We run contract welding plants and are replacing hand MIG stations with our own floor-mounted six-axis arc welding robot arms. We operate and repair them ourselves; cabinet and welding set come separately.

1. Carry 5 kg at the tool flange, its centre of mass up to 200 mm ahead of the flange and 80 mm off its axis. Carry another 18 kg of welding equipment on the upper arm.
2. Reach 1.44 m from the vertical turning axis to the wrist centre. Turn through 340°, to serve fixtures in front and behind.
3. Move at 120°/s on the three main axes and 280°/s on the three wrist axes.
4. Return to a taught point within 0.05 mm.
5. Stand on our plinths, 500 x 750 mm on top. Their M16 holes lie 245 mm ahead of the turning axis, and 190 mm behind it, 320 mm apart. The rear two have 25 mm guide sleeves. A repaired arm must go back without reteaching.
6. Take tools to ISO 9409-1-40-4-M6.
7. Work with our cabinets: 300 V three-phase servo drives, resolver data over RS-422, 24 V brakes. Every axis must hold when power fails, and a person must be able to free the arm.
8. Work at 5 to 45 °C in spatter and dust. Welding current must not reach the arm, and a torch collision must open the stop circuit.
9. Weigh no more than 280 kg with welding gear, for our shop cranes.
10. One fitter with hand tools changes any motor, or the whole cable set, within a shift.
11. We need 1,000 a year at a works cost near $9,000, without cabinet and welding set.
12. The maker is a foundry with a machine and gear shop. It cuts cylindrical gears but not bevel gears, and has little money for hard tooling.

## Design

**Where the weight hangs**

Reach comes first. I put the shoulder 150 mm ahead of the turning axis and 475 mm up, with a 600 mm lower arm. The wrist centre lies 720 mm ahead of the elbow and 120 mm above it. With the lower arm 70° forward, the reach is 150 + 600 sin 70° + √(720² + 120²) = 1,444 mm.

In that pose the elbow is 564 mm ahead of the shoulder. I estimate the upper arm at 39 kg; equipment and payload make it 62 kg. That gives 62 × 9.81 × 0.564 = 343 N m, and a 12 kg lower arm adds about 33, so 376 N m in all.

The obvious layout puts the third motor and its gears at the elbow. I reckon 30 kg for them, which is another 166 N m at the shoulder. Instead both motors sit at the shoulder. The right one drives the lower arm; the left one drives a 180 mm crank, and a rod carries its motion to a lever on the elbow. The forearm then keeps its slope when the lower arm moves, and the shoulder sees the upper arm only as a weight at the elbow.

A 3 N m motor through 149 to 1 gives 3 × 149 × 0.96 = 429 N m, so I rate the main axes at 425, with an 800 peak. Holding 376 would use nearly all of that before anything moves. A counterweight on a 300 mm tail would need about 80 kg to help enough, which breaks the 280 kg limit. Two tension springs do it. They pull the elbow toward pins 167 mm above the shoulder, with 670 N each at full lean: 2 × 670 × 0.167 = 224 N m. About 150 N m is left for the motor there, and at most about 180 on the way, near 45°; the same holds leaning back.

The rod holds up the upper arm, so its bearings must not fail. With its links 70° from square, the full 800 N m puts 800 / (0.18 × cos 70°) = 13 kN on them. A brake that grips while the arm moves there makes 12 kN from its 745 N m, which no cap in the controller prevents. Ball bearings of this size have a static rating near 6.6 kN, and the overhung pins tilt under such a pull. The rod therefore turns on barrel roller bearings, which tilt with the pins and stand about 20 kN. They have no seals of their own, so each eye has a lip seal on one side and a cap on the other. Under the cap a 45 mm washer on the pin's end reaches over the outer ring, so that the rod stays on its pins even if a bearing breaks.

The lower arm is cast aluminium A356. In iron it would weigh some 20 kg more and add about 55 N m. The frame does not tilt, so it is cast iron, which is cheap and expands much like the steel gears it locates.

**Gears at this price**

Three bought precision reducers, which I allow $1,000 each, would take a third of the cost aim. The maker can cut spur gears, so each main axis gets two spur stages: 14 to 186 teeth at module 0.8, then 13 to 146 at module 1.5. The same pinion shaft and first wheel serve all three axes, 3,000 of each a year.

At 800 N m the last mesh carries 800 / 0.1095 = 7.3 kN over a 30 mm face. With a form factor near 3, 7,300 / (30 × 1.5) gives about 490 MPa at the pinion's tooth root, so these gears are case-hardened 16MnCr5.

The price is play. The shafts run on fixed centres, so the last mesh needs 0.07 mm: up to 0.04 for the seats' positions, 0.015 for pilot and runout, 0.014 for heat. With the first stage that is about 0.7 mrad, or 1 mm at full reach when the load reverses.

Eight M10 screws clamp wheel, output shaft and driven link together. Four 8 mm dowels on a 27 mm radius back them up: 4 × 50 mm² × 350 MPa × 27 mm is 1.9 kN m, against 800 N m. The dowel holes in the links are blind, because oil creeps along the pins.

For axis 1 the same stages lie flat in the frame. Here the large wheel stands still, tied to the foot, and motor and pinions travel round it. That leaves the centre open for cables. A 210 mm crossed roller bearing carries the frame. With the arm stretched out I estimate 70 kg m², so 800 N m reaches 120°/s in about 0.2 s.

At 1,000 a year, sand castings suit the tooling budget; dies for pieces this large do not. The case walls are 9 mm thick, too thin to feed the heavy bearing bosses while the iron freezes, so 28 mm wide ribs inside lead metal to them. Brackets and flat closing plates are laser-cut sheet. Hard tooling is kept to a mould for the wrist motors' end caps, three to an arm, and a drawing die for the thin steel membrane that ties axis 1's standing wheel to the foot.

**A thin wrist**

The payload's centre lies √(285² + 80²) = 296 mm from the wrist centre: 5 × 9.81 × 0.296 = 14.5 N m on axis 5, rated 18. Axis 6 sees 4 N m against 6. Axis 4 sees 14.5 against 25.

Motors in the wrist would be short and direct. But they are 74 mm square and 2.6 kg each, while the wrist is only 104 mm across its cheeks, and all that weight would sit at the far end. I put all three behind the elbow. Axis 4 turns the whole forearm, a 101.6 x 3 mm steel tube, through spur gears, 50 to 1. Axes 5 and 6 use belts, then a tube and a rod, one inside the other with 1.6 mm between them, then spur and bevel gears, also 50 to 1. The bevel and mitre gears are bought as lapped pairs and set with shims.

**Cables, spatter and current**

One harness, made and tested on the bench, rises through a 34 mm liner in axis 1. It climbs inside the lower arm, leaves it below the elbow and loops to the wrist motors. Outside the castings it runs in closed sleeves or conduit. Its plugs pass the openings first; split glands and grommets close round it afterwards. Power and resolver data have separate sockets on the foot. A battery keeps the turn counts when the cabinet is off.

A 4 mm laminate disc with insulating bushes separates the torch from the flange, and bushes and washers do the same for the wire feeder. The collision sensor's switch is wired into the stop circuit.

**Building and mending it**

The axis 1 gears are built up on the bench and go into the frame with its floor cover. The frame goes on the foot, then crank and lower arm between the gear cases. Each output shaft enters from outside, already in mesh with its pinion. The upper arm is built separately and lifted on; rod, springs and harness follow.

Every motor comes off outward with four screws, once its cables are unplugged and the arm is propped, as the brake comes off with it. Afterwards a 6 mm gauge pin resets axes 1 to 3, and two dimples reset each wrist axis. The motors of axes 2 and 3 sit below the oil level, so the oil must first be drawn off through the plug in the cover.

**Against the list**

- Payload and equipment: met on rated torque, with at most about 180 N m on axis 2, an estimated 140 on axis 3, and the wrist as worked above.
- Reach: met, 1,444 mm. Turning: met, 340° before the stop.
- Speed, main axes: met; 3,000 rpm / 149 is 120°/s. Wrist: met for each axis alone; 3,000 rpm / 50 is 360°/s against 280. Missed when axes 5 and 6 add up at full speed: with axis 4 turning its belt as well, motor 6 would need 280 / 6 × (50 + 50 + 5) = 4,900 rpm, so the controller must slow them. Can your programs live with that, or must motor 6 be wound for the higher speed, and draw about 4,900 / 3,000 = 1.6 times the current from your drive?
- Repeatability of 0.05 mm: to be tested, and I expect it only when points are approached from one side. From both sides the 1 mm of play misses it, so each point must be taught from the side from which the program reaches it; axis 1, which no weight holds against one flank, needs the test most. It can float through that play and miss from either side, as can axis 2 near upright. Before release both need a device that holds one flank, such as a sprung second pinion; the model has none yet.
- Plinth: met, 452 x 654 mm on 500 x 750, with your hole pattern. Refitting without reteaching: to be tested; the rear bolts have H7 seats for the sleeves. After a wrist motor change I doubt it: 0.1 mm between axis 5's dimples, at most 64 mm from its axis, is 0.1 × 285 / 64 = 0.4 mm at the payload's centre. The wrist axes need a closer gauge than dimples, which has still to be drawn.
- Tool flange: met; 50 mm across, four M6 on a 40 mm circle, a 25 H7 bore and a 6 mm pin hole.
- Cabinet: to be tested with one. Holding: met; 5 × 149 = 745 N m of brake against 376, even with both springs gone, and 1.2 × 50 = 60 N m at the wrist against 14.5. Freeing the arm: missed. A guarded button on the foot frees all six brakes at once, so the arm must be propped, and it works only while the cabinet gives 24 V. After a mains failure it does nothing, unless the cabinet backs up that supply. Before any arm is built, each axis must get its own button, so that only one brake opens at a time, and a 24 V battery at the foot must feed them. The model has neither yet. As all six brakes hang on one 24 V line, each button must part its own brake from that line. Those contacts, room for six guarded buttons on the connector plate, and the battery's size, place and upkeep have still to be worked out. Axes 2 and 3 still sink when theirs opens, so the prop stays.
- Heat, dust, insulation and collision stop: to be tested.
- Mass: met, 233.5 kg with feeder and torch, which I estimate at 8.5; with the full equipment and payload 225 + 18 + 5 = 248 kg, against 280.
- Motor or harness within a shift: to be tested.
- Cost: not costed; castings, machining and bought parts must be priced against the $9,000 before release. Shared spur gears, sand castings and laser-cut sheet serve it.

Two weak spots remain. The crank's tip passes the frame by an estimated 3 mm, to be checked on the first arm. Sand castings of this size can vary by as much, so their tolerances must also be summed, and the frame's slot widened if they use up the gap. And the torch hose has slack for welding poses, not for the wrist's whole range. Either a longer hose is fitted, or limits for axes 4 to 6 are worked out and set in the controller.

design.py (build123d, millimetres) builds the pieces and their assembly, and ends with product, the parts list, where each made piece names the folder of its shop programs. Its other words: bodies: what moves as one, the first standing still; joins: how the copies of a body hold; joints: a tree, each at 0 in the pose drawn; loops: pins that close a linkage; couples: gears, screws, belts and cables; springs: their two ends; cables: drawn only; order: each copy with the way it comes from, and how far; show: about six seconds of the product at work; stands: false if it is held, hung or bolted down; mounted: what a wall, door or bench holds; yearly: how many are made in a year; spec: the ratings, loads, sizes and flows of such a product; drives: what moves each axis; tools: tool points with their payload; harnesses: wires and cables with their ends, holds and runs, cut to length; tolerances: datums, sizes and fits that matter, by piece. Part 1 of 6:

FILE: design.py
"""Six-axis arc welding robot with a parallelogram arm: 5 kg, 1.44 m reach."""

from collections import namedtuple
from functools import cache
from math import acos, atan, atan2, cos, degrees, hypot, pi, radians, sin, tan

from build123d import *


# Links are drawn with x forward, y to the robot's left and z up, lower arm upright and forearm level.
# An outline is a list of circles (u, v, radius) with a band drawn tight round them.
Gear = namedtuple("Gear", "module teeth shift start end")
Round = namedtuple("Round", "start outside inside coned", defaults=[(), ()])  # steps of (diameter, level where it ends), and the outside ones that start with a cone (-1: the last ends in one)
Holes = namedtuple("Holes", "name at way steps")  # steps of (operation, diameter, depth)
Flat = namedtuple("Flat", "height start end both", defaults=[False])
FORE, AFT, LEFT, RIGHT, UP, DOWN = (1, 0, 0), (-1, 0, 0), (0, 1, 0), (0, -1, 0), (0, 0, 1), (0, 0, -1)
SIDES = (-1, 1)


def polar(radius, angle, centre=(0, 0)):
    return centre[0] + radius * cos(radians(angle)), centre[1] + radius * sin(radians(angle))


def ring(diameter, count, first=0, centre=(0, 0)):
    return [polar(diameter / 2, first + 360 * k / count, centre) for k in range(count)]


def at_x(x, points):
    return [(x, y, z) for y, z in points]


def at_y(y, points):
    return [(x, y, z) for x, z in points]


def at_z(z, points):
    return [(x, y, z) for x, y in points]


def toward(angle):
    """The way at that angle from forward to up."""
    return cos(radians(angle)), 0, sin(radians(angle))


def box(u0, u1, v0, v1, r):
    return [(u, v, r) for u in (u0 + r, u1 - r) for v in (v0 + r, v1 - r)]


def inset(circles, wall):
    return [(u, v, r - wall) for u, v, r in circles]


def centres(a, b):
    return a.module * (a.teeth + b.teeth) / 2


def tip(gear):
    return gear.module * (gear.teeth + 2 + 2 * gear.shift)


SHOULDER = (150, 475)
LOWER_ARM, ELBOW_RISE, FOREARM, FLANGE_REACH, CRANK = 600, 120, 720, 85, 180
POSE = (-112, 20, 29, 45, 68, -120)
RANGES = ((-170, 170), (-70, 70), (-65, 70), (-150, 150), (-115, 115), (-300, 300))  # axis 3 with the lower arm upright: its stops turn with that arm

# Shop sizes
PITCH = {3: 0.5, 4: 0.7, 5: 0.8, 6: 1, 8: 1.25, 10: 1.5, 12: 1.75, 16: 1.5, 20: 1, 30: 1}  # fine from M16
CHAMFER, PRESS, SLIP, DRAFT, DRILL_POINT = 0.5, 0.03, 0.04, 1.5, 140
GRIP, GLIDE = 0.006, 0.01  # on a bearing's rings and a wheel's pilot: about the middle of k5 on shafts and of K7 in bores; of g6 where a ring slides
SEAL_CONE = (2, 4)  # depth and length of the lead-in for lip seals up to 70 mm, ISO 6194-1
SHIM, FLOAT, LONG_FLOAT = 0.5, 0.3, 0.5  # shims are picked at assembly to set preload and mesh; other shafts have end float
SYNC_PIN, SYNC_MARK = 6, 3  # at zero a gauge pin goes through both links of axes 1 to 3, and two dimples line up on axes 4 to 6

# Pinion, idler and lay shafts run on fixed centres. Of the 0.07 of play at the output wheels, the seats' positions take 0.04 at most, pilot and runout 0.015, and heat 0.014.
# Motors are set at the mesh's tightest spot by shifting them in their wide pilots, bevel and mitre gears by shims.
BACKLASH, LAPPED_BACKLASH = {0.8: 0.025, 1: 0.035, 1.5: 0.035}, 0.01  # off each spur gear, by its module, and off each bevel gear
MOTOR_SHIFT = 0.2  # each way

# Foot
FOOT_RADIUS, FOOT_RIM, FOOT_WALL, FOOT_SKIRT = 225, 85, 10, 6
COLLAR_RADIUS, CONE_TOP, STOP_RIB, COLLAR_TOP = 119, 116, 126, 134
TAIL, TOWER_HALF, TOWER_TOP, TOWER_SWEEP = -385, 132, 215, 226
SLOPE, SLOPE_FOOT = 52, 42
FLOOR_BOLTS, FOOT_PAD = [(245, 0), (-190, 160), (-190, -160)], 26
GUIDE_SLEEVE = 25  # H7 seats under the rear bolts, by which the robot is refitted without reteaching
SLOPE_MIDDLE = polar(108, SLOPE, (TAIL, SLOPE_FOOT))
PANEL = Plane((SLOPE_MIDDLE[0], 0, SLOPE_MIDDLE[1]), RIGHT, (-sin(radians(SLOPE)), 0, cos(radians(SLOPE)))).offset(2)
PANEL_OUTLINE, PANEL_WINDOW, PANEL_SHEET = box(-104, 104, -92, 92, 12), box(-86, 86, -74, 74, 10), 4.76
PANEL_SCREWS = [(u, v) for u in (-95, 95) for v in (-68, 0, 68)]
POWER_SOCKET, MEASURING_SOCKET, USER_SOCKET, RELEASE_BUTTON = (58, 0), (12, -48), (12, -8), (12, 36)
PLATE_EARTH = (12, 62)
POWER_SCREWS = [(u, v) for u in (-16, 16) for v in (-51.5, 51.5)]  # size 16B bulkhead housing
GUARD_FLOOR = 1.5  # of the collar round the brake release button
BOARD_AT, BOARD_SIZE, BOARD_CORNER, BOARD_THICK, BOARD_GAP = (-46, -4), (70, 120), 3, 1.6, 10
BOARD_HOLES = [(u, v) for u in (-30, 30) for v in (-55, 55)]
BELLY_SHEET = 1.52
BELLY_SCREWS = [polar(208, a) for a in (30, 90, -30, -90)] + [(x, y) for x in (-215, TAIL + 22) for y in (-114, 114)]
TOWER_PAD, BATTERY_AT, BATTERY_EARS, FOOT_EARTH = -243, (-10, 120), 66, (-40, 92)  # behind the connector plate
FOOT_TIE, FOOT_BOSS = (-150, -10), 76

# Main gear trains, 149 to 1 and alike on axes 1 to 3; levels count outward from the arm's middle plane
OUTPUT_WHEEL, PINION = Gear(1.5, 146, -0.4, 122, 152), Gear(1.5, 13, 0.4, 121, 154)
FIRST_WHEEL, MOTOR_PINION = Gear(0.8, 186, -0.3, 156, 170), Gear(0.8, 14, 0.3, -39, -23)
CASE_IN, CASE_FLOOR, CASE_SEAM, COVER_ROOM, COVER_FACE, MOTOR_FACE, COVER_BOSS = 88, 97, 158, 174, 184, 194, 205
LINK_FACE, SEAL_SEAT, MAIN_SEAT, CASE_BOSS, PINION_SEAT, OUTER_SEAT, WHEEL_WEB = 82, 88, 100, 120, 108, 178, 140
CAGE_ROOM, CAGE_DEPTH = 92, 4  # between a shoulder bearing and its seal, where the rollers' cage stands out, DIN 5418
PINION_TURN = 225
PINION_AT = polar(centres(OUTPUT_WHEEL, PINION), PINION_TURN, SHOULDER)
MOTOR_AT, MOTOR_TURN = polar(centres(FIRST_WHEEL, MOTOR_PINION), 231, PINION_AT), 225
CASE = [(*SHOULDER, 138), (-42, 372, 36), (-42, 300, 36), (40, 285, 36)]
CASE_RIM = 21
COVER_SCREWS = [polar(127, a, SHOULDER) for a in (-45, 2, 47, 90, 137)] + [(9, 493), (-66, 378), (-61, 284), (54, 265), (135, 316)]
COVER_DOWELS = [polar(127, 113, SHOULDER), (95, 291)]
OIL_PLUGS, EQUIPMENT_SCREWS = [polar(98, 113, SHOULDER)], ring(144, 3, 45, SHOULDER)
COVER_SCREW_SEAT, DOWEL_SLIP = 176, 0.03  # covers slip on their dowels: stock oversize reamers
LARGE_PIN, SMALL_PIN = (8, 20, 11.5), (5, 12, 6.5)  # diameter, length, length pressed in
# Four dowels pass through the wheel into shaft and link, which are reamed as a set through the wheel's ground holes; they lie between the pairs of screws, whose heads keep them in
OUTPUT_SCREWS, OUTPUT_PINS, OUTPUT_PIN = ring(50, 4, -20) + ring(50, 4, 20), ring(54, 4, 45), (8, 70)
OUTPUT_PIN_DEPTH = 17  # in the link, whose holes are blind, as oil passes along the pins' air flats
KEY_WIDTH, KEY_START, KEY_END, KEY_FLOOR = 5, 156, 171, 5  # DIN 6885 A
SHOULDER_SHAFT = Round(42, [(30, LINK_FACE), (70 + GRIP, CASE_BOSS), (32 + GRIP, WHEEL_WEB), (30.5, OUTER_SEAT), (25 + GRIP, OUTER_SEAT + 15)], coned=[1])
OUTPUT_BLANK = Round(CASE_BOSS, [(78, OUTPUT_WHEEL.start), (tip(OUTPUT_WHEEL), OUTPUT_WHEEL.end)], [(32, WHEEL_WEB), (190, OUTPUT_WHEEL.end)])
PINION_SHAFT = Round(PINION_SEAT, [(15 + GRIP, PINION_SEAT + 11), (16.6, PINION.start), (tip(PINION), PINION.end), (16 + PRESS, COVER_ROOM), (15 + GRIP, COVER_ROOM + 11)])
FIRST_BLANK = Round(PINION.end, [(32, FIRST_WHEEL.start), (tip(FIRST_WHEEL), FIRST_WHEEL.end), (32, 172)], [(16, 172)])

# Axis 1
TRAIN_RISE, PEDESTAL, PEDESTAL_HALF = 37, 27, 50
PINION_1_AT = (-centres(OUTPUT_WHEEL, PINION), 0)
MOTOR_1_AT = polar(centres(FIRST_WHEEL, MOTOR_PINION), 102, PINION_1_AT)  # to the left, so that the link rod sinks past its terminal box
DRUM_RADIUS, DRUM_WALL, DRUM_SEAM, DRUM_ROOF, DECK = 134, 18, 156, 220, 229
DRUM_BOSS, DECK_PAD = COVER_ROOM + TRAIN_RISE, MOTOR_FACE + TRAIN_RISE
MOTOR_1_FACE, MOTOR_1_PAD = DECK_PAD + PEDESTAL, box(*(c + s * PEDESTAL_HALF for c in MOTOR_1_AT for s in SIDES), 24)
LOBE = [(0, 0, 110), (*MOTOR_1_AT, 64), (*PINION_1_AT, 98)]
FLOOR_SCREWS = [polar(125, a) for a in (-120, -80, -40, 0, 36, 72, 108)] + [polar(55, a, MOTOR_1_AT) for a in (85, 165)] + [polar(89, a, PINION_1_AT) for a in (160, 205, 255)]
FLOOR_DOWELS = [polar(125, 54), polar(89, 230, PINION_1_AT)]
FLOOR_UNDER, STOP_1_AT, SYNC_1_AT = 138, (-196, 0), (142, 0)
LEVEL_PLUG, LEVEL_SEAT = (-110, -101, 203), 5
SLEW_BORE, SLEW_SPLIT, SLEW_OUTSIDE, SLEW_FOOT, SLEW_SPIGOT, SLEW_TOP = 90, 148, 210, 109, 130, 134
SLEW_HUB, V_RING_TOP, V_RING_ROOM = 143, SLEW_TOP + 8, 12.7  # seat and fitted width of a V-ring VL-140, whose lip runs on the outer ring
GREASE_TURN, GREASE_RISE, GREASE_WALL = 120, 12, 16  # from a nipple in the foot's collar to the outer ring's greasing hole
GREASE_HOLE, GREASE_WAY = (*polar(SLEW_OUTSIDE / 2, GREASE_TURN), (SLEW_FOOT + SLEW_TOP) / 2), (*polar(cos(radians(GREASE_RISE)), GREASE_TURN), sin(radians(GREASE_RISE)))
# The stop pin is screwed from below into a blind hole, outside the oil. In a crash it bends before a casting breaks, and it is changed with a spanner from the side.
STOP_PIN = Round(110, [(14, STOP_RIB + 2), (32, SLEW_TOP), (16, 148)])
STOP_PIN_FLATS = Flat(13.5, STOP_RIB + 1, SLEW_TOP, True)
STOP_SLEEVE = Round(STOP_PIN.start, [(40, STOP_RIB + 2)], [(13, STOP_RIB + 2)])  # stretched over the pin
SLEW_INNER_SCREWS, SLEW_OUTER_SCREWS = ring(112, 12), ring(187, 12, 15)
MEMBRANE_SHEET, CROWN_TOP, CROWN_RADIUS, CABLE_BORE = 1.52, 128, 42, 40
BRIM_SHEET, BRIM_RADIUS = 1.9, 104.5
BRIM_TOP = SLEW_FOOT - BRIM_SHEET
SLEW_SEAT = BRIM_TOP - MEMBRANE_SHEET
CROWN_SCREWS, CROWN_PINS, FIXED_WHEEL_SCREWS, FIXED_WHEEL_PINS = ring(55, 8), ring(55, 4, 22.5), ring(94, 8), ring(94, 4, 22.5)
DECK_BOSS, CABLE_COVER_SHEET, CABLE_COVER_SCREWS = 235, 1.52, ring(98, 3, 60)
CLAMP_RING = Round(0, [(71, 6)], [(CABLE_BORE, 6)])
HOLLOW_SHAFT = Round(CROWN_TOP, [(70 + GRIP, 173), (110, 183), (76, DRUM_BOSS), (70 + GRIP, DECK_BOSS - 2)], [(CABLE_BORE, 180), (52, DECK_BOSS - 2)], coned=[0, -1])
ANVIL_WAY, DECK_SEAL_SEAT, DECK_SEAL_MOUTH = 80, DECK_PAD - 8, 87  # the upper seal goes in last, from outside, so that a sleeve can back the bearing's inner ring under it
CABLE_LINER = Round(110, [(CABLE_BORE - 1.6, 165), (CABLE_BORE + 0.08, 180), (50, 183)], [(34, 183)])
FIXED_BLANK = Round(DRUM_SEAM - TRAIN_RISE, [(76, OUTPUT_WHEEL.start), (tip(OUTPUT_WHEEL), OUTPUT_WHEEL.end)], [(70, 173 - TRAIN_RISE), (190, OUTPUT_WHEEL.end)])

# Main motors and their terminal boxes
MOTOR_SIDE, MOTOR_LENGTH, MOTOR_PILOT, MOTOR_FLANGE = 96, 136, 60, 10
MOTOR_SCREWS = ring(104, 4, 45)
CORD, RECESS, RECESS_DEPTH = 2, 65.2, 1.5  # O-ring round the pilot, squeezed by a quarter
BOX_OUTLINE, BOX_HEIGHT, BOX_WALL, LID_HEIGHT = [(0, 0, 56), (72, 0, 27)], 25, 5, 6
BOX_SCREWS, LID_SCREWS, GLAND_AT = ring(72, 3, 60), [polar(48, 125), polar(48, -125), (78, 19), (78, -19)], (80, 0)

# Lower arm, crank, rod, springs
ARM_REAR, ARM_FRONT, ARM_HALF, ARM_WALL, ARM_STEP, ARM_FACE = -23, 78, 53, 7, 484, 55
ARM_HUB, HUB_PAD, ARM_BAND = [(0, 0, 40), (24, -5, 64), (76, 56, 10)], box(-46, -2, -10, 32, 3), box(-46, 46, 466, 482, 4)
ARM_TIES, ARM_TIE_SIDE, ARM_EARTH, EARTH_BOSS, SPINDLE_BOSS = (230, 420), -21, (-32, 216), 62, 24
ARM_TIE_SEAT = ARM_REAR + 4  # sunk, clear of the rod
ARM_TOOLING = [(36, 72), (28, 440)]
CRANK_IN, PIN_FACE, ROD_IN, ROD_OUT, ROD_SEAT = 58, 22, -15, 15, -5  # the rod runs in the arm's middle plane, on bosses of crank and lever
CRANK_STEP, CRANK_TIP_FACE, CRANK_ROOT = -144, 74, 2.286  # the tip is set back with a bull-nose cutter, so that it passes the left spring and the frame's neck
CRANK_COLLAR, CRANK_COLLAR_FACE = [(0, 0, 18)], ARM_FACE + 0.5  # keeps the support bearing in its seat by the inner ring
ROD_EYES, ROD_MIDDLE = [(0, 0), (0, LOWER_ARM)], (ROD_IN + ROD_OUT) / 2
PIN_COLLAR, PIN_SEAT, PIN_WASHER = 48, PIN_FACE + 14.5, 5  # an M12 bolt draws each pin's collar against its lever with 40 kN
ROD_PIN = Round(ROD_SEAT + 0.2, [(20 + GRIP, ROD_SEAT + 14), (30, ROD_OUT + 1.5), (PIN_COLLAR, PIN_FACE), (20 + PRESS, PIN_SEAT - 0.5)], coned=[1])  # the rod's seal runs on the 30 mm step
END_WASHER = Round(0, [(28, 0.7), (45, 2.2)], [(6.4, 2.2)])  # clamps the rod bearing's inner ring and reaches over the outer one, so that the rod stays on its pin
EYE_ROOM = [(*polar(CRANK, 104), 32)]  # hollow in the arm's back for the rod's eye while a buffer is squeezed
ARM_HEAD = (4, LOWER_ARM, 33)  # set forward, clear of the rod's shank while the other buffer is squeezed
SPRING_AT, SPRING_SIDE, SPRING_OUTSIDE, SPRING_WIRE, SPRING_COILS, SPRING_FREE = (SHOULDER[0], 642), 104, 46, 6.35, 58, 445  # 4.6 N/mm, 670 N at most
SPRING_BOSS, SPRING_BOSS_IN = [(*SPRING_AT, 19), *((SPRING_AT[0] + s * 22, 600, 10) for s in SIDES)], 133
BUSH_IN, BUSH_OUT, BUSH_SEAT = 97, 111, 20
SPRING_BUSH = Round(0, [(26, 3), (BUSH_SEAT, BUSH_OUT - BUSH_IN - 0.3)], [(12, BUSH_OUT - BUSH_IN - 0.3)])
EYE_SHEET, EYE_WIDTH, EYE_FOOT, EYE_KNEE, EYE_LEG, EYE_LEAN, EYE_RADIUS = 6.35, 66, 18, 16, 50, 25, 6
SPRING_PIN = Round(BUSH_IN, [(12 - 0.06, BUSH_OUT), (14, SPRING_BOSS_IN), (16, CASE_SEAM + EYE_SHEET), (26, 172)])
SPRING_PIN_FLATS = Flat(11, CASE_SEAM + 4, SPRING_PIN.outside[-1][1], True)
TOOLING_LUGS = [[(*polar(r, a, SHOULDER), 12) for r in (100, 117)] for a in (25, 90, 155, 285)]  # they run into the rim, which feeds them
TOOLING_HOLES, TOOLING_BOSS = [lug[0][:2] for lug in TOOLING_LUGS], 108  # through the case walls, and plugged

# Stops: polyurethane buffers that are squeezed along their axes, from one degree past the range
# Those on the arm's right lug meet two abutments of the frame. Those on the crank meet the arm's left lug, and so keep the parallelogram from folding.
BUFFER_SIZE, BUFFER_LENGTH, BUFFER_STUD, BUFFER_SIDE, LUG_FACE = 25, 20, 10, 69, 80
OVERRUN, ABUTMENT = 1, 18  # degrees
ARM_LUG, ARM_BUFFERS = box(-20, 20, 20, 122, 5), [((-20, 108), 180), ((20, 108), 0)]  # seat, and the way that it looks
CRANK_BUFFERS = [((45, -97), 35), ((-105, 42), 90)]
SYNC_2_TURN, SYNC_3_TURN = -8, 45

# Elbow housing, about the elbow axis
EAR_IN, EAR_FACE, PAD_FACE, BARREL, NOSE, SADDLE_FLOOR = 57, 77, 80, 66, 163, 52
LEVER_BOSS, SEALING_DISC = 77, 0.3
ELBOW_SPINDLE = Round(SPINDLE_BOSS, [(16, 46), (20 - SLIP, ARM_FACE), (26, EAR_FACE - 16), (20, 88), (17, BUSH_IN), (12 - 0.06, BUSH_OUT)])  # the collar stands clear of the bearing, which the nut sets
NUT_RESERVE = 1.5  # the spindle's thread runs on under the bearing
SPINDLE_FLATS = Flat(7, 88, BUSH_IN, True)
AXIS_4 = (0, ELBOW_RISE)
SIDE_PADS = [(126, ELBOW_RISE), (-11, ELBOW_RISE)]
TAIL_SCREWS, TAIL_SHEET, TAIL_TIES = [(-42, 8), (-42, 36)], 6.35, [(-125, 2), (-250, 2)]
TAIL_SEAT, TAIL_SINK = 68, 13.5  # the plate is let into the ear and its screws are countersunk, as the right spring sweeps over them

# Wrist drives at the rear of the elbow; levels along the forearm
GEAR_FRONT, GEAR_FLOOR, GEAR_SEAM, GEAR_BACK, BELT_FLOOR, BELT_BACK, FRONT_SEAT = -35, -43, -72, -84, -107, -116, 143
WHEEL_4, PINION_4 = Gear(1, 140, -0.3, -58, -46), Gear(1, 14, 0.3, -60, -45)
IDLER_4, MOTOR_PINION_4 = Gear(0.8, 85, 0, -68, -60), Gear(0.8, 17, 0, -25, -15)
IDLER_TURN = 135
IDLER_AT = polar(centres(WHEEL_4, PINION_4), IDLER_TURN, AXIS_4)
MOTOR_4_AT = polar(centres(IDLER_4, MOTOR_PINION_4), 190, IDLER_AT)
BELT_CENTRES, BELT_WIDTH, BELT_BACKING, BELT_SLACK = 58.6, 9, 1.2, 3
LARGE_PULLEY, LARGE_TEETH, PULLEY_WIDTH = 85.18, 90, 10  # HTD 90-3M-09
SMALL_PULLEY, SMALL_TEETH, PULLEY_SCREW = Round(0, [(19.5, 1.3), (16.43, 11.5), (19.5, 20.6)], [(8.02, 20.6)]), 18, 16.5  # HTD 18-3M-09
SMALL_SHAFT = (-31, -9)
PULLEY_LEVELS = (-95, -106)
BELT_MOTORS = [polar(BELT_CENTRES, a, AXIS_4) for a in (-46, 46)]
GEAR_CASE = [(*AXIS_4, 88), (*IDLER_AT, 51), (*MOTOR_4_AT, 52), (-80, 110, 50), *((*at, 50) for at in BELT_MOTORS)]
GEAR_ROOM = [(*AXIS_4, 75), (*IDLER_AT, 39), (*MOTOR_4_AT, 36), (-80, 110, 34)]
GEAR_SCREWS = [(-8, 212), (-137, 147), (-105, 76), (-30, 47), (84, 120)]
GEAR_DOWELS = [(-128, 118), (60, 196)]
GEAR_LAND, LAND_HEIGHT = inset(GEAR_ROOM, -8) + [(*p, 6) for p in GEAR_SCREWS + GEAR_DOWELS], 2  # the cover lies on this machined land alone
BELT_CASE = [(*AXIS_4, 56), *((*at, 46) for at in BELT_MOTORS)]
BELT_ROOM = [(*AXIS_4, 47), *((*at, 21) for at in BELT_MOTORS)]
BELT_SCREWS = [(-8, 178), (-8, 62), (-50, 107)]
SMALL_SIDE, SMALL_LENGTH, SMALL_PILOT, SMALL_FLANGE, CAP_HEIGHT = 74, 146, 30, 8, 35
SMALL_SCREWS, CAP_SCREWS = ring(80, 4, 45), [(0, 29), (0, -29)]
SHAFT_FLAT = 3.3
SPINDLE_SCREWS = ring(72, 6)
TUBE, TUBE_WALL, TUBE_START, TUBE_END, WRIST_FACE = 101.6, 3, 172, 586, 600
FOREARM_SPINDLE = Round(GEAR_FLOOR, [(80 + GRIP, FRONT_SEAT + 10), (85, NOSE + 2), (TUBE, TUBE_START), (TUBE - 2 * TUBE_WALL - 0.2, 184)], [(64.5, -37), (63.5, 184)])
TUBE_FLANGE = Round(578, [(TUBE - 2 * TUBE_WALL - 0.2, TUBE_END), (TUBE, 592), (106, WRIST_FACE)], [(66, 588), (19, WRIST_FACE)])
KEEPER_SCREWS, TUBE_SCREWS = ring(35, 2, 90), (510, 538, 566)
WHEEL_4_BLANK = Round(WHEEL_4.start, [(tip(WHEEL_4), WHEEL_4.end), (86, GEAR_FLOOR), (64.5 + GRIP, -39)], [(120, -52), (54, -39)])
IDLER_SHAFT = Round(GEAR_SEAM - 7, [(8 + GRIP, GEAR_SEAM), (10, PINION_4.start), (tip(PINION_4), PINION_4.end), (11.6, GEAR_FLOOR), (8 + GRIP, GEAR_FLOOR + 7)])
IDLER_FLAT = Flat(4.3, GEAR_SEAM, PINION_4.start)
SHAFT_5 = Round(PULLEY_LEVELS[0], [(16.02, -85), (17 + GRIP, GEAR_SEAM), (19.05, WRIST_FACE - 5 - LONG_FLOAT), (17 - 2 * GLIDE, 601)], [(12.7, 584), (13.5, 601)])  # the pressed pinion swells the front seat to a sliding fit
SHAFT_5_FLAT = Flat(7.3, PULLEY_LEVELS[0], -85)
SHAFT_6 = Round(BELT_FLOOR - 6, [(6 + GRIP, BELT_FLOOR), (8, -96), (9.525, 615.5), (8, 628 - LONG_FLOAT), (6, 634)])
SHAFT_6_FLATS = [Flat(SHAFT_FLAT, BELT_FLOOR, -96), Flat(SHAFT_FLAT, 615.5, SHAFT_6.outside[3][1])]
PINION_5, PINION_6 = Gear(0.8, 20, 0, 605.5, 614.5), Gear(0.8, 20, 0, 615.5, 624)
PINION_5_BLANK = Round(585, [(13.5 + PRESS, PINION_5.start), (tip(PINION_5), PINION_5.end)], [(10.5, PINION_5.end)])

# Wrist, about its centre
WRIST_BACK, WRIST_RADIUS, CHEEK, CHEEK_FLOOR, SLOT_HALF, TILT_HALF, TILT_RADIUS, TILT_NOSE = WRIST_FACE - FOREARM, 50, 52, 27.5, 23.5, 22, 20, 69
WRIST_CHEEK = [(0, 0, WRIST_RADIUS + 1.5), (-52, 0, 26)]
WRIST_WHEEL = Gear(0.8, 40, 0, 4, 12)
LAY_OFFSET = centres(WRIST_WHEEL, PINION_5)
SPUR_FLOOR, LAY_SEAT, PLATE_SHEET = -92, -44, 3.04
SPUR_ROOM = [(-LAY_OFFSET, 0, 19), (LAY_OFFSET, 0, 19), (0, 0, 26)]
PLATE_SCREWS, WRIST_SCREWS, WRIST_DOWELS = [(0, -17), (0, 17)], [polar(42, a) for a in (66, 114, 246, 294)], [(0, 41), polar(41, -80)]
WRIST_SCREW_SEAT = WRIST_BACK + 18
GREASE_PLUG, GREASE_SIDE = (-62, -14), 33  # a gallery leads from each plug to the spur gears
BEVEL_MODULE, BEVEL_TEETH, BEVEL_WIDTH, MITRE_MODULE, MITRE_TEETH, MITRE_TOE, MITRE_BACK = 1, (16, 80), 9, 1.5, 16, 9, 15
BEVEL_SHIM, BEVEL_SEAT, BEVEL_BACK, CHEEK_SEAT = 0.46, 33, 38, 45
SHIM_SEAT = BEVEL_SEAT - BEVEL_SHIM
BEVEL_SCREWS, BEVEL_PINS, CHEEK_SCREWS = ring(26, 4, 45), ring(26, 2, 90), ring(90, 6)
# The double-row bearing alone locates a lay shaft. The shim ahead of it sets the pinion's mounting distance; the one behind the spacer is picked so that
# the bearing plate nips the outer rings by 0.05 to 0.1. The rear bearing's inner ring floats between collar and gear.
LAY_SHAFT = Round(-118, [(8 - GLIDE, SPUR_FLOOR + 7 + LONG_FLOAT), (11.112, LAY_SEAT - 11), (8 + GRIP, -32)])  # no step or flat where the pinion's moment is greatest
LAY_FLATS = [Flat(SHAFT_FLAT, LAY_SHAFT.start, SPUR_FLOOR - LONG_FLOAT), Flat(SHAFT_FLAT, -40, -32)]
LAY_SPACER = Round(SPUR_FLOOR + 7 + SHIM, [(21.9, LAY_SEAT - 11)], [(18, LAY_SEAT - 11)])
WRIST_HUB = LAY_FLATS[0].end - LAY_FLATS[0].start
WRIST_BLANK = Round(0, [(12, WRIST_WHEEL.start), (tip(WRIST_WHEEL), WRIST_WHEEL.end), (12, WRIST_HUB)], [(8, WRIST_HUB)])
TILT_HUB = Round(TILT_HALF - 1.8, [(16 - SLIP, TILT_HALF), (35, SHIM_SEAT), (12 - SLIP, CHEEK_SEAT), (10 + GRIP, CHEEK_SEAT + 6)])
CROSS_SHAFT = Round(-20, [(8 + GRIP, -15), (9.6, MITRE_TOE - 2), (10, MITRE_BACK), (15 + GRIP, TILT_HALF), (18, 23), (35, SHIM_SEAT), (12 - SLIP, CHEEK_SEAT), (10 + GRIP, CHEEK_SEAT + 6)])
MITRE_FLAT, CROSS_FLAT = (Flat(4.3, start, MITRE_BACK) for start in (6, -15))
CHEEK_COVER = Round(CHEEK_SEAT, [(82 - SLIP, CHEEK), (99, 55), (62, 57)], [(22 - GRIP, CHEEK_SEAT + 6 + SHIM), (18, 53), (28, 57)])
# A ring nut clamps the flange bearings' outer rings against their ledge, and the keeper screw their inner rings; the two spacers are faced to length as a pair.
NOSE_SEAT = 60
NOSE_SPACER, INNER_SPACER = (Round(MITRE_BACK + 7, [(outside, NOSE_SEAT - 7)], [(bore, NOSE_SEAT - 7)]) for outside, bore in ((27.9, 23), (19, 15.1)))
NOSE_NUT = Round(NOSE_SEAT, [(27.8, NOSE_SEAT + 2.5), (30, TILT_NOSE + 0.5), (39, 72.5)], [(23.5, NOSE_SEAT + 2), (18.4, 72.5)])
NOSE_NUT_FLATS = Flat(18, TILT_NOSE, NOSE_NUT.outside[-1][1], True)
# ISO 9409-1-40-4-M6
TOOL_FLANGE = Round(MITRE_TOE + 0.3, [(10, MITRE_BACK + FLOAT), (15 + GRIP, NOSE_SEAT), (18, 73), (50, FLANGE_REACH)], [(0, FLANGE_REACH - 5), (25, FLANGE_REACH)])
FLANGE_SCREWS, FLANGE_PIN = ring(40, 4, 45), [(20, 0)]

# Welding gear and cable fittings
ADAPTER = Round(-4, [(25 - SLIP, 0), (54, 14)])
SENSOR_END, SENSOR_SCREWS = 112, [(0, -11), (0, 11)]
INSULATOR, BUSH_HOLE, BUSH_FLANGE = Round(SENSOR_END, [(48, 116)]), 8.3, 2  # torch and feeder are insulated from the arm
HOLDER_SHEET, HOLDER_WIDTH, HOLDER_KNEE, HOLDER_LEG, HOLDER_RADIUS, TORCH_LEAN, TORCH_SEAT = 4.76, 56, 22, 44, 6, 24, 22
TORCH_SCREWS = [(0, -19), (0, 19)]
TORCH_SOCKET = (0, 20, -45)  # M8, for the collision switch
FEEDER_PLATE = [(-25, 112, 8), (140, 112, 8), (140, 330, 8), (-25, 330, 8)]
FEEDER_SHEET, FEEDER_SCREWS, FEEDER_OUTLET = 4.76, [(x, z) for x in (0, 115) for z in (255, 315)], (165, -10, 337)
USER_FRONT, USER_FLOOR, USER_DEPTH, USER_INLET, USER_OUTLET = 200, 62, 64, (0, -124), (-112, 100)
USER_BOX, USER_SHEET = box(-28, USER_FRONT, USER_FLOOR, 152, 12), 1.52
USER_HORN = [(188, 148, 9), (218, 180, 9)]
TIE_SHEET, TIE_WIDTH, TIE_FOOT, TIE_TONGUE, TIE_RADIUS, TIE_SCREWS = 3.42, 18, 40, 58, 3.5, [(20, 0), (33, 0)]
TIE_BAR, TIE_PAD, SHORT_TONGUE = 10, box(13, 41, -11, 11, 5), 38
DECK_TIES, CHEEK_TIE, CHEEK_TIE_TURN = [((-75, -66), 90), ((-160, 4), -90)], (16, 328), -20
PEDESTAL_TIE, PEDESTAL_SIDE = (-150, MOTOR_1_FACE + 13), MOTOR_1_AT[1] + PEDESTAL_HALF


def moved(points, by, turn=0):
    """Points or circles, turned about their origin and shifted."""
    return [(*polar(hypot(u, v), degrees(atan2(v, u)) + turn, by), *rest) for u, v, *rest in points]


# Holes of each piece
def tapped(name, at, way, size, depth):
    return Holes(name, at, way, [("tap", size, depth)])


def drilled(name, at, way, size, depth):
    return Holes(name, at, way, [("drill", size, depth)])


def flat_drilled(name, at, way, size, depth):
    return Holes(name, at, way, [("flat", size, depth)])


def reamed(name, at, way, size, depth):
    return Holes(name, at, way, [("ream", size, depth)])


CENTRE = [(0, 0)]
FOOT_HOLES = [
    Holes("slewing bearing seat", at_z(COLLAR_TOP, CENTRE), UP, [("mill", SLEW_OUTSIDE + SLIP, COLLAR_TOP - SLEW_SEAT)]),
    Holes("slewing bearing screws", at_z(84, SLEW_OUTER_SCREWS), DOWN, [("mill", 16, 4), ("drill", 9, 23)]),
    drilled("M16 floor bolts", at_z(0, FLOOR_BOLTS), DOWN, 18.5, FOOT_PAD + 3),
    Holes("guide sleeves", at_z(0, FLOOR_BOLTS[1:]), DOWN, [("bore", GUIDE_SLEEVE, 10)]),
    Holes("spot faces", at_z(FOOT_PAD + 6, FLOOR_BOLTS), UP, [("mill", 32, 7.5)]),
    flat_drilled("sync hole", at_z(STOP_RIB, [SYNC_1_AT]), UP, SYNC_PIN, 10),
    Holes("grease nipple", [tuple(Vector(GREASE_HOLE) + Vector(GREASE_WAY) * GREASE_WALL)], GREASE_WAY, [("tap", 6, 8), ("drill", 3, GREASE_WALL + 1)]),
    tapped("belly plate", at_z(FOOT_SKIRT, BELLY_SCREWS), DOWN, 5, 11),
    tapped("tie bracket", at_z(FOOT_BOSS, moved(TIE_SCREWS, FOOT_TIE, -90)), DOWN, 5, 10),
    tapped("battery", at_x(TOWER_PAD, ring(BATTERY_EARS, 2, 0, BATTERY_AT)), AFT, 5, 10),
    tapped("earth", at_x(TOWER_PAD, [FOOT_EARTH]), AFT, 5, 11),
    tapped("connector plate", [tuple(PANEL.from_local_coords(p)) for p in PANEL_SCREWS], tuple(PANEL.z_dir), 5, 9),
]
FRAME_HOLES = [
    Holes("hollow shaft seat", at_z(DRUM_BOSS, CENTRE), DOWN, [("bore", 90 - GRIP, 10 + FLOAT), ("mill", ANVIL_WAY, 25)]),
    Holes("deck seal", at_z(DECK_BOSS, CENTRE), UP, [("bore", 85, DECK_BOSS - DECK_SEAL_SEAT), ("sink", DECK_SEAL_MOUTH, DECK_SEAL_MOUTH / 2)]),
    Holes("pinion seat", at_z(DRUM_BOSS, [PINION_1_AT]), DOWN, [("bore", 35, 11 + FLOAT), ("mill", 28, 12.5)]),
    tapped("floor cover", at_z(DRUM_SEAM, FLOOR_SCREWS), DOWN, 8, 19),
    reamed("floor cover dowels", at_z(DRUM_SEAM, FLOOR_DOWELS), DOWN, 8, 12),
    Holes("motor pilot", at_z(MOTOR_1_FACE, [MOTOR_1_AT]), UP, [("mill", RECESS, RECESS_DEPTH), ("mill", MOTOR_PILOT + 2 * MOTOR_SHIFT, MOTOR_1_FACE - DRUM_ROOF + 1)]),
    tapped("motor", at_z(MOTOR_1_FACE, moved(MOTOR_SCREWS, MOTOR_1_AT)), UP, 6, 13),
    tapped("cable cover", at_z(DECK_BOSS, CABLE_COVER_SCREWS), UP, 4, 9),
    Holes("level plug", [LEVEL_PLUG], RIGHT, [("mill", 24, LEVEL_SEAT), ("tap", 16, 25)]),
    tapped("deck brackets", at_z(DRUM_ROOF, [p for place in DECK_TIES for p in moved(TIE_SCREWS, *place)]), DOWN, 5, 13),
    tapped("cheek bracket", at_y(-CASE_FLOOR, moved(TIE_SCREWS, CHEEK_TIE, CHEEK_TIE_TURN)), RIGHT, 5, 11),
    tapped("pedestal bracket", at_y(PEDESTAL_SIDE, moved(TIE_SCREWS, PEDESTAL_TIE, -90)), LEFT, 5, 9),
    reamed("sync hole", at_y(-BUFFER_SIDE, [polar(134, SYNC_2_TURN, SHOULDER)]), toward(SYNC_2_TURN), SYNC_PIN, 37),
    *(holes for s in SIDES for holes in (
        Holes("shoulder seat", at_y(s * CASE_BOSS, [SHOULDER]), (0, s, 0), [("bore", 100 - GRIP, CASE_BOSS - MAIN_SEAT), ("mill", CAGE_ROOM, CASE_BOSS - MAIN_SEAT + CAGE_DEPTH), ("bore", 85, CASE_BOSS - SEAL_SEAT), ("mill", 74, 36)]),
        Holes("pinion seat", at_y(s * CASE_BOSS, [PINION_AT]), (0, s, 0), [("bore", 35 - GRIP, CASE_BOSS - PINION_SEAT), ("mill", 28, 14)]),
        tapped("cover", at_y(s * CASE_SEAM, COVER_SCREWS), (0, s, 0), 8, 19),
        reamed("cover dowels", at_y(s * CASE_SEAM, COVER_DOWELS), (0, s, 0), 8, 12),
        tapped("spring pin", at_y(s * CASE_SEAM, [SPRING_AT]), (0, s, 0), 16, 31),
        tapped("tooling holes", at_y(s * TOOLING_BOSS, TOOLING_HOLES), (0, s, 0), 8, 23))),
]
FLOOR_COVER_HOLES = [
    Holes("hollow shaft seat", at_z(DRUM_SEAM, CENTRE), UP, [("bore", 90 - GRIP, 10), ("bore", 85, 19)]),
    Holes("shaft passage", at_z(SLEW_SPIGOT, CENTRE), DOWN, [("mill", 74, 8)]),
    Holes("pinion seat", at_z(DRUM_SEAM, [PINION_1_AT]), UP, [("bore", 35 - GRIP, 11), ("mill", 28, 12.5)]),
    reamed("dowels", at_z(DRUM_SEAM, FLOOR_DOWELS), UP, 8 + DOWEL_SLIP, 10),
    Holes("rim screws", at_z(FLOOR_UNDER, FLOOR_SCREWS), DOWN, [("mill", 14, 9), ("drill", 9, 22)]),
    tapped("slewing bearing", at_z(SLEW_TOP, SLEW_INNER_SCREWS), DOWN, 8, 25),
    Holes("stop pin", at_z(SLEW_TOP, [STOP_1_AT]), DOWN, [("mill", 16.5, 2.5), ("mill", 14.5, 18.8), ("thread", 16, 16.5)]),
    reamed("sync hole", at_z(DRUM_SEAM, [SYNC_1_AT]), UP, SYNC_PIN, 20),
]


def side_cover_holes(s):
    inward, outward = (0, -s, 0), (0, s, 0)
    return [
        Holes("outer bearing seat", at_y(s * COVER_ROOM, [SHOULDER]), inward, [("bore", 47 - GRIP, OUTER_SEAT + 15 + SHIM - COVER_ROOM), ("mill", 39, 21)]),
        Holes("pinion seat", at_y(s * COVER_ROOM, [PINION_AT]), inward, [("bore", 35 - GRIP, 11 + FLOAT), ("mill", 28, 13)]),
        Holes("motor pilot", at_y(s * COVER_ROOM, [MOTOR_AT]), inward, [("mill", MOTOR_PILOT + 2 * MOTOR_SHIFT, 24)]),
        reamed("dowels", at_y(s * CASE_SEAM, COVER_DOWELS), inward, 8 + DOWEL_SLIP, 10),
        Holes("rim screws", at_y(s * COVER_FACE, COVER_SCREWS), outward, [("mill", 21, COVER_FACE - COVER_SCREW_SEAT), ("drill", 9, 30)]),
        Holes("O-ring recess", at_y(s * MOTOR_FACE, [MOTOR_AT]), outward, [("mill", RECESS, RECESS_DEPTH)]),
        tapped("equipment", at_y(s * COVER_BOSS, EQUIPMENT_SCREWS), outward, 8, 14),
        Holes("oil plugs", at_y(s * MOTOR_FACE, OIL_PLUGS), outward, [("mill", 24, 11), ("tap", 16, 24)]),
        tapped("motor", at_y(s * MOTOR_FACE, moved(MOTOR_SCREWS[1:], MOTOR_AT, MOTOR_TURN)), outward, 6, 23),
        tapped("motor, over the rim", at_y(s * MOTOR_FACE, moved(MOTOR_SCREWS[:1], MOTOR_AT, MOTOR_TURN)), outward, 6, 12),
    ]


BOX_HOLES = [
    drilled("motor screws", at_z(0, BOX_SCREWS), DOWN, 4.5, 6),
    tapped("cable gland", at_z(0, [GLAND_AT]), DOWN, 16, 9),
    tapped("lid", at_z(BOX_HEIGHT, LID_SCREWS), UP, 4, 9),
]
LID_HOLES = [drilled("screws", at_z(0, LID_SCREWS), DOWN, 4.5, LID_HEIGHT + 1)]
ARM_HOLES = [
    Holes("shaft pilot", at_y(-LINK_FACE, CENTRE), RIGHT, [("bore", 30 + SLIP, 42)]),
    tapped("shaft screws", at_y(-LINK_FACE, OUTPUT_SCREWS), RIGHT, 10, 25),
    reamed("shaft pins", at_y(-LINK_FACE, OUTPUT_PINS), RIGHT, OUTPUT_PIN[0], OUTPUT_PIN_DEPTH + 1),
    Holes("support bearing seat", at_y(ARM_FACE, CENTRE), LEFT, [("bore", 55 - GRIP, 14), ("mill", 46, 22)]),
    *(Holes("elbow spindle", at_y(s * ARM_FACE, [(0, LOWER_ARM)]), (0, s, 0), [("bore", 20, 12), ("tap", 16, ARM_FACE - SPINDLE_BOSS + 4)]) for s in SIDES),
    tapped("tie brackets", at_x(ARM_TIE_SEAT, [p for z in ARM_TIES for p in moved(TIE_SCREWS, (ARM_TIE_SIDE, z))]), AFT, 5, 13),
    *(tapped("buffers", at_y(-BUFFER_SIDE, [at]), toward(turn), 8, 13) for at, turn in ARM_BUFFERS),
    flat_drilled("sync holes", at_y(-BUFFER_SIDE, [polar(50, SYNC_2_TURN)]), toward(SYNC_2_TURN), SYNC_PIN, 10),
    reamed("sync holes", at_y(BUFFER_SIDE, [polar(128, SYNC_3_TURN)]), toward(SYNC_3_TURN), SYNC_PIN, 52),
    tapped("earth", at_x(EARTH_BOSS, [ARM_EARTH]), AFT, 5, 9.5),
    drilled("tooling holes", at_y(ARM_HALF, ARM_TOOLING), LEFT, 6, 30),
    drilled("tooling holes", at_y(-ARM_HALF, ARM_TOOLING), RIGHT, 6, 30),
]
CRANK_HOLES = [
    Holes("shaft pilot", at_y(LINK_FACE, CENTRE), LEFT, [("bore", 30 + SLIP, LINK_FACE - CRANK_COLLAR_FACE + 1)]),
    Holes("rod pin", at_y(LINK_FACE, [(-CRANK, 0)]), LEFT, [("mill", 36, LINK_FACE - PIN_SEAT), ("bore", 20, LINK_FACE - PIN_FACE + 1)]),
    *(tapped("buffers", at_y(BUFFER_SIDE, [at]), toward(turn), 8, 12) for at, turn in CRANK_BUFFERS),
    flat_drilled("sync hole", at_y(BUFFER_SIDE, [polar(52, SYNC_3_TURN)]), toward(SYNC_3_TURN), SYNC_PIN, 10),
    tapped("shaft screws", at_y(LINK_FACE, OUTPUT_SCREWS), LEFT, 10, 27),
    reamed("shaft pins", at_y(LINK_FACE, OUTPUT_PINS), LEFT, OUTPUT_PIN[0], OUTPUT_PIN_DEPTH + 1),
]
ROD_HOLES = [Holes("bearing seats", at_y(ROD_IN, ROD_EYES), RIGHT, [("bore", 47 - 3 * GRIP, ROD_SEAT + 14 - ROD_IN)]), Holes("seal seats", at_y(ROD_OUT, ROD_EYES), LEFT, [("bore", 40, 9)]),
             drilled("tooling holes", at_y(ROD_IN, [(0, 56), (0, LOWER_ARM - 56)]), RIGHT, 5, 24)]
ELBOW_HOLES = [
    Holes("front bearing and seal", at_x(NOSE, [AXIS_4]), FORE, [("bore", 100 - GRIP, NOSE - FRONT_SEAT)]),
    Holes("rear bearing", at_x(GEAR_FLOOR, [AXIS_4]), AFT, [("bore", 100 - GRIP, 10 + SHIM)]),
    Holes("idler bearing", at_x(GEAR_FLOOR, [IDLER_AT]), AFT, [("bore", 22, 7), ("mill", 17, 8.5)]),
    tapped("gear cover", at_x(GEAR_SEAM, GEAR_SCREWS), AFT, 6, 15),
    reamed("gear cover dowels", at_x(GEAR_SEAM, GEAR_DOWELS), AFT, 5, 7),
    Holes("rod pin", at_y(LEVER_BOSS, [(-CRANK, 0)]), LEFT, [("mill", 36, LEVER_BOSS - PIN_SEAT), ("bore", 20, LEVER_BOSS - PIN_FACE + 3)]),
    Holes("rod pin's collar", at_y(PIN_FACE - 2, [(-CRANK, 0)]), RIGHT, [("mill", PIN_COLLAR + 1, 2)]),
    flat_drilled("sync mark", [(NOSE - 5, BARREL + 2, ELBOW_RISE)], LEFT, SYNC_MARK, 1),
    tapped("tail plate", at_y(-TAIL_SEAT, TAIL_SCREWS), RIGHT, 6, 13),
    *(Holes("elbow bearing and seal", at_y(s * EAR_FACE, CENTRE), (0, s, 0), [("bore", 42 - GRIP, 15), ("bore", 34, 22)]) for s in SIDES),
    *(tapped("equipment pads", at_y(s * PAD_FACE, SIDE_PADS), (0, s, 0), 8, 32) for s in SIDES),
]
GEAR_COVER_HOLES = [
    Holes("axis 5 shaft bearing", at_x(GEAR_SEAM, [AXIS_4]), FORE, [("bore", 26 - GRIP, 5), ("mill", 23, 12.5)]),
    Holes("idler bearing", at_x(GEAR_SEAM, [IDLER_AT]), FORE, [("bore", 22, 7 + FLOAT), ("mill", 17, 8.5)]),
    Holes("motor pilot", at_x(GEAR_SEAM, [MOTOR_4_AT]), FORE, [("mill", SMALL_PILOT + 2 * MOTOR_SHIFT, 12.5)]),
    reamed("dowels", at_x(GEAR_SEAM, GEAR_DOWELS), FORE, 5 + DOWEL_SLIP, 7),
    Holes("room for the axis 5 motor's pulley", at_x(GEAR_BACK, BELT_MOTORS[:1]), AFT, [("mill", 30, 1.5)]),
    drilled("rim screws", at_x(GEAR_BACK, GEAR_SCREWS), AFT, 6.6, 15),
    tapped("motor and belt housing", at_x(GEAR_BACK, moved(SMALL_SCREWS, MOTOR_4_AT) + BELT_SCREWS), AFT, 5, 14),
]
BELT_HOUSING_HOLES = [
    Holes("axis 6 shaft bearing", at_x(BELT_FLOOR, [AXIS_4]), FORE, [("bore", 19 - GRIP, 6), ("mill", 14, 7)]),
    Holes("motor pilots", at_x(BELT_FLOOR, BELT_MOTORS), FORE, [("mill", SMALL_PILOT + 2 * BELT_SLACK + 1, 10)]),  # room to hook the belt in
    drilled("screws", at_x(BELT_BACK, BELT_SCREWS), AFT, 5.5, 35),
    drilled("through screw", at_x(BELT_BACK, GEAR_SCREWS[-1:]), AFT, 6.6, 35),
    tapped("motors", at_x(BELT_BACK, [p for at in BELT_MOTORS for p in moved(SMALL_SCREWS, at)]), AFT, 4, 11),  # M4 in 5.5 holes: 0.75 each way to tension the belt
]
LAY_AXES = [(s * LAY_OFFSET, 0) for s in SIDES]

WRIST_HOLES = [
    Holes("lay shaft bearings", at_x(SPUR_FLOOR, LAY_AXES), AFT, [("bore", 22 - GRIP, LAY_SEAT + SHIM - SPUR_FLOOR), ("mill", 19.5, 57), ("mill", 17.5, 62)]),
    Holes("axis 6 shaft bearing", at_x(SPUR_FLOOR, CENTRE), AFT, [("bore", 19 - GRIP, 6), ("mill", 14, 8)]),
    tapped("bearing plate", at_x(SPUR_FLOOR, PLATE_SCREWS), AFT, 5, 10),
    drilled("forearm screws", at_x(WRIST_BACK, WRIST_SCREWS), AFT, 6.6, 19),
    reamed("dowels", at_x(WRIST_BACK, WRIST_DOWELS), AFT, 5 + DOWEL_SLIP, 7),
    *(Holes("gear room", at_y(s * CHEEK, CENTRE), (0, s, 0), [("bore", 82, CHEEK - CHEEK_FLOOR), ("bore", 42, 30)]) for s in SIDES),
    *(tapped("cheek cover", at_y(s * CHEEK, CHEEK_SCREWS), (0, s, 0), 3, 9) for s in SIDES),
    *(tapped("grease plugs", at_y(s * CHEEK, [GREASE_PLUG]), (0, s, 0), 6, CHEEK - GREASE_SIDE - 2) for s in SIDES),
    drilled("grease galleries", at_x(SPUR_FLOOR, [(s * GREASE_SIDE, GREASE_PLUG[1]) for s in SIDES]), AFT, 4, GREASE_PLUG[0] + 2 - SPUR_FLOOR),
    flat_drilled("sync mark", [(WRIST_RADIUS + 1, SLOT_HALF + 4, 0)], FORE, SYNC_MARK, 1),
]
TILT_HOLES = [
    Holes("nose nut", at_x(TILT_NOSE, CENTRE), FORE, [("mill", 30.5, 1.5), ("mill", 29, TILT_NOSE - NOSE_SEAT), ("thread", 30, 8)]),
    Holes("flange bearings", at_x(NOSE_SEAT, CENTRE), FORE, [("bore", 28 - GRIP, NOSE_SEAT - MITRE_BACK), ("mill", 26.5, NOSE_SEAT - 4)]),
    Holes("cross shaft bearings", at_y(TILT_HALF, CENTRE), LEFT, [("bore", 28 - GRIP, 7), ("mill", 26.5, 24), ("bore", 16 - GRIP, 45)]),
    tapped("tilt hub", at_y(-TILT_HALF, BEVEL_SCREWS), RIGHT, 4, 10.5),
    reamed("hub pins", at_y(-TILT_HALF, BEVEL_PINS), RIGHT, 4, 9),
    flat_drilled("sync mark", [(TILT_NOSE - 5, TILT_RADIUS - 0.5, 0)], LEFT, SYNC_MARK, 1),
]
SHOULDER_SHAFT_HOLES = [drilled("screws", at_z(LINK_FACE, OUTPUT_SCREWS), DOWN, 10.5, 39), reamed("pins", at_z(LINK_FACE, OUTPUT_PINS), DOWN, OUTPUT_PIN[0], 39)]
OUTPUT_WHEEL_HOLES = [drilled("screws", at_z(WHEEL_WEB, OUTPUT_SCREWS), UP, 10.5, 21), reamed("pins", at_z(WHEEL_WEB, OUTPUT_PINS), UP, OUTPUT_PIN[0], 21),
                      Holes("lightening holes", at_z(WHEEL_WEB, ring(134, 6)), UP, [("mill", 44, 19)])]
FIXED_WHEEL_HOLES = [tapped("shaft flange", at_z(FIXED_BLANK.inside[0][1], FIXED_WHEEL_SCREWS), UP, 8, 17), reamed("pins", at_z(FIXED_BLANK.inside[0][1], FIXED_WHEEL_PINS), UP, LARGE_PIN[0], 15)]
HOLLOW_SHAFT_HOLES = [tapped("membrane", at_z(CROWN_TOP, CROWN_SCREWS), DOWN, 8, 16), reamed("pins", at_z(CROWN_TOP, CROWN_PINS), DOWN, 6, 14),
                      drilled("wheel screws", at_z(HOLLOW_SHAFT.outside[0][1], FIXED_WHEEL_SCREWS), DOWN, 9, 11), reamed("wheel pins", at_z(HOLLOW_SHAFT.outside[0][1], FIXED_WHEEL_PINS), DOWN, LARGE_PIN[0], 11)]
CLAMP_RING_HOLES = [drilled("screws", at_z(6, CROWN_SCREWS), UP, 9, 7), reamed("pins", at_z(6, CROWN_PINS), UP, 6, 7)]
ROD_PIN_HOLES = [tapped("end screw", at_z(ROD_PIN.start, CENTRE), DOWN, 6, 11), tapped("bolt", at_z(ROD_PIN.outside[-1][1], CENTRE), UP, 12, 18)]
SPRING_PIN_HOLES = [tapped("end screw", at_z(BUSH_IN, CENTRE), DOWN, 6, 13)]
ELBOW_SPINDLE_HOLES = [tapped("end screw", at_z(BUSH_OUT, CENTRE), UP, 6, 13)]
FOREARM_SPINDLE_HOLES = [tapped("axis 4 wheel", at_z(GEAR_FLOOR, SPINDLE_SCREWS), DOWN, 4, 9), flat_drilled("sync mark", [(TUBE / 2, 0, NOSE + 5)], FORE, SYNC_MARK, 1)]
WHEEL_4_HOLES = [drilled("screws", at_z(WHEEL_4_BLANK.inside[0][1], SPINDLE_SCREWS), DOWN, 4.5, 10)]
TUBE_FLANGE_HOLES = [Holes("axis 5 shaft bearing", at_z(WRIST_FACE, CENTRE), UP, [("bore", 26 - GRIP, 5), ("mill", 23, 13)]), tapped("wrist", at_z(WRIST_FACE, WRIST_SCREWS), UP, 6, 14),
                     reamed("dowels", at_z(WRIST_FACE, WRIST_DOWELS), UP, 5, 7), tapped("keepers", at_z(WRIST_FACE, KEEPER_SCREWS), UP, 4, 14)]
TILT_HUB_HOLES = [drilled("screws", at_z(SHIM_SEAT, BEVEL_SCREWS), UP, 4.5, 12), reamed("pins", at_z(SHIM_SEAT, BEVEL_PINS), UP, 4, 11.5)]
CROSS_SHAFT_HOLES = [tapped("bevel wheel", at_z(SHIM_SEAT, BEVEL_SCREWS), UP, 4, 11.5), reamed("pins", at_z(SHIM_SEAT, BEVEL_PINS), UP, 4, 11.5)]
CHEEK_COVER_HOLES = [Holes("screws", at_z(55, CHEEK_SCREWS), UP, [("sink", 6.8, 3.4), ("drill", 3.4, 4)])]
TOOL_FLANGE_HOLES = [tapped("tool", at_z(FLANGE_REACH, FLANGE_SCREWS), UP, 6, 14), reamed("pin", at_z(FLANGE_REACH, FLANGE_PIN), UP, 6, 7), tapped("keeper", at_z(TOOL_FLANGE.start, CENTRE), DOWN, 4, 11),
                     flat_drilled("sync mark", [(25, 0, FLANGE_REACH - 9)], FORE, SYNC_MARK, 0.5)]
INSULATOR_HOLES = [Holes("screws", at_z(INSULATOR.outside[0][1], SENSOR_SCREWS), UP, [("mill", 6.6, 4.2)])]
TUBE_HOLES = [tapped("hose clamps", [(TUBE / 2, 0, z) for z in TUBE_SCREWS], FORE, 5, TUBE_WALL + 2)]
ADAPTER_HOLES = [Holes("screws", at_z(14, FLANGE_SCREWS), UP, [("mill", 11, 7), ("drill", 6.6, 15)]), tapped("sensor", at_z(14, CENTRE), UP, 12, 22), reamed("pin", at_z(14, FLANGE_PIN), UP, 6, 15),
                 tapped("set screw", at_x(-ADAPTER.outside[-1][0] / 2, [(0, 7)]), AFT, 6, 24)]
USER_BOX_HOLES = [Holes("screws", at_y(-PAD_FACE - USER_DEPTH, SIDE_PADS), RIGHT, [("mill", 15, USER_DEPTH - 9)]), drilled("screws", at_y(-PAD_FACE, SIDE_PADS), LEFT, 9, 10),
                  Holes("socket", at_x(USER_FRONT, [USER_OUTLET]), FORE, [("mill", 30, 2), ("tap", 20, 9)]), Holes("gland", at_z(USER_FLOOR, [USER_INLET]), DOWN, [("mill", 26, 2), ("tap", 16, 10)])]


# Sketches and features that many pieces share
def outline(circles):
    """The face inside a band drawn tight round the circles."""
    reach = [max(circles, key=lambda c: c[0] * cos(radians(a + 0.3)) + c[1] * sin(radians(a + 0.3)) + c[2]) for a in range(360)]
    corners = [c for c, before in zip(reach, reach[-1:] + reach) if c != before]
    with BuildSketch() as sketch:
        if not corners:
            with Locations(reach[0][:2]):
                Circle(reach[0][2])
        else:
            pairs = list(zip(corners, corners[1:] + corners[:1]))
            normals = [degrees(atan2(b[1] - a[1], b[0] - a[0]) - acos((a[2] - b[2]) / hypot(b[0] - a[0], b[1] - a[1]))) for a, b in pairs]
            with BuildLine():
                for (a, b), enter, leave in zip(pairs, normals[-1:] + normals, normals):
                    ThreePointArc(polar(a[2], enter, a), polar(a[2], enter + (leave - enter) % 360 / 2, a), polar(a[2], leave, a))
                    Line(polar(a[2], leave, a), polar(b[2], leave, b))
            make_face()
    return sketch.sketch
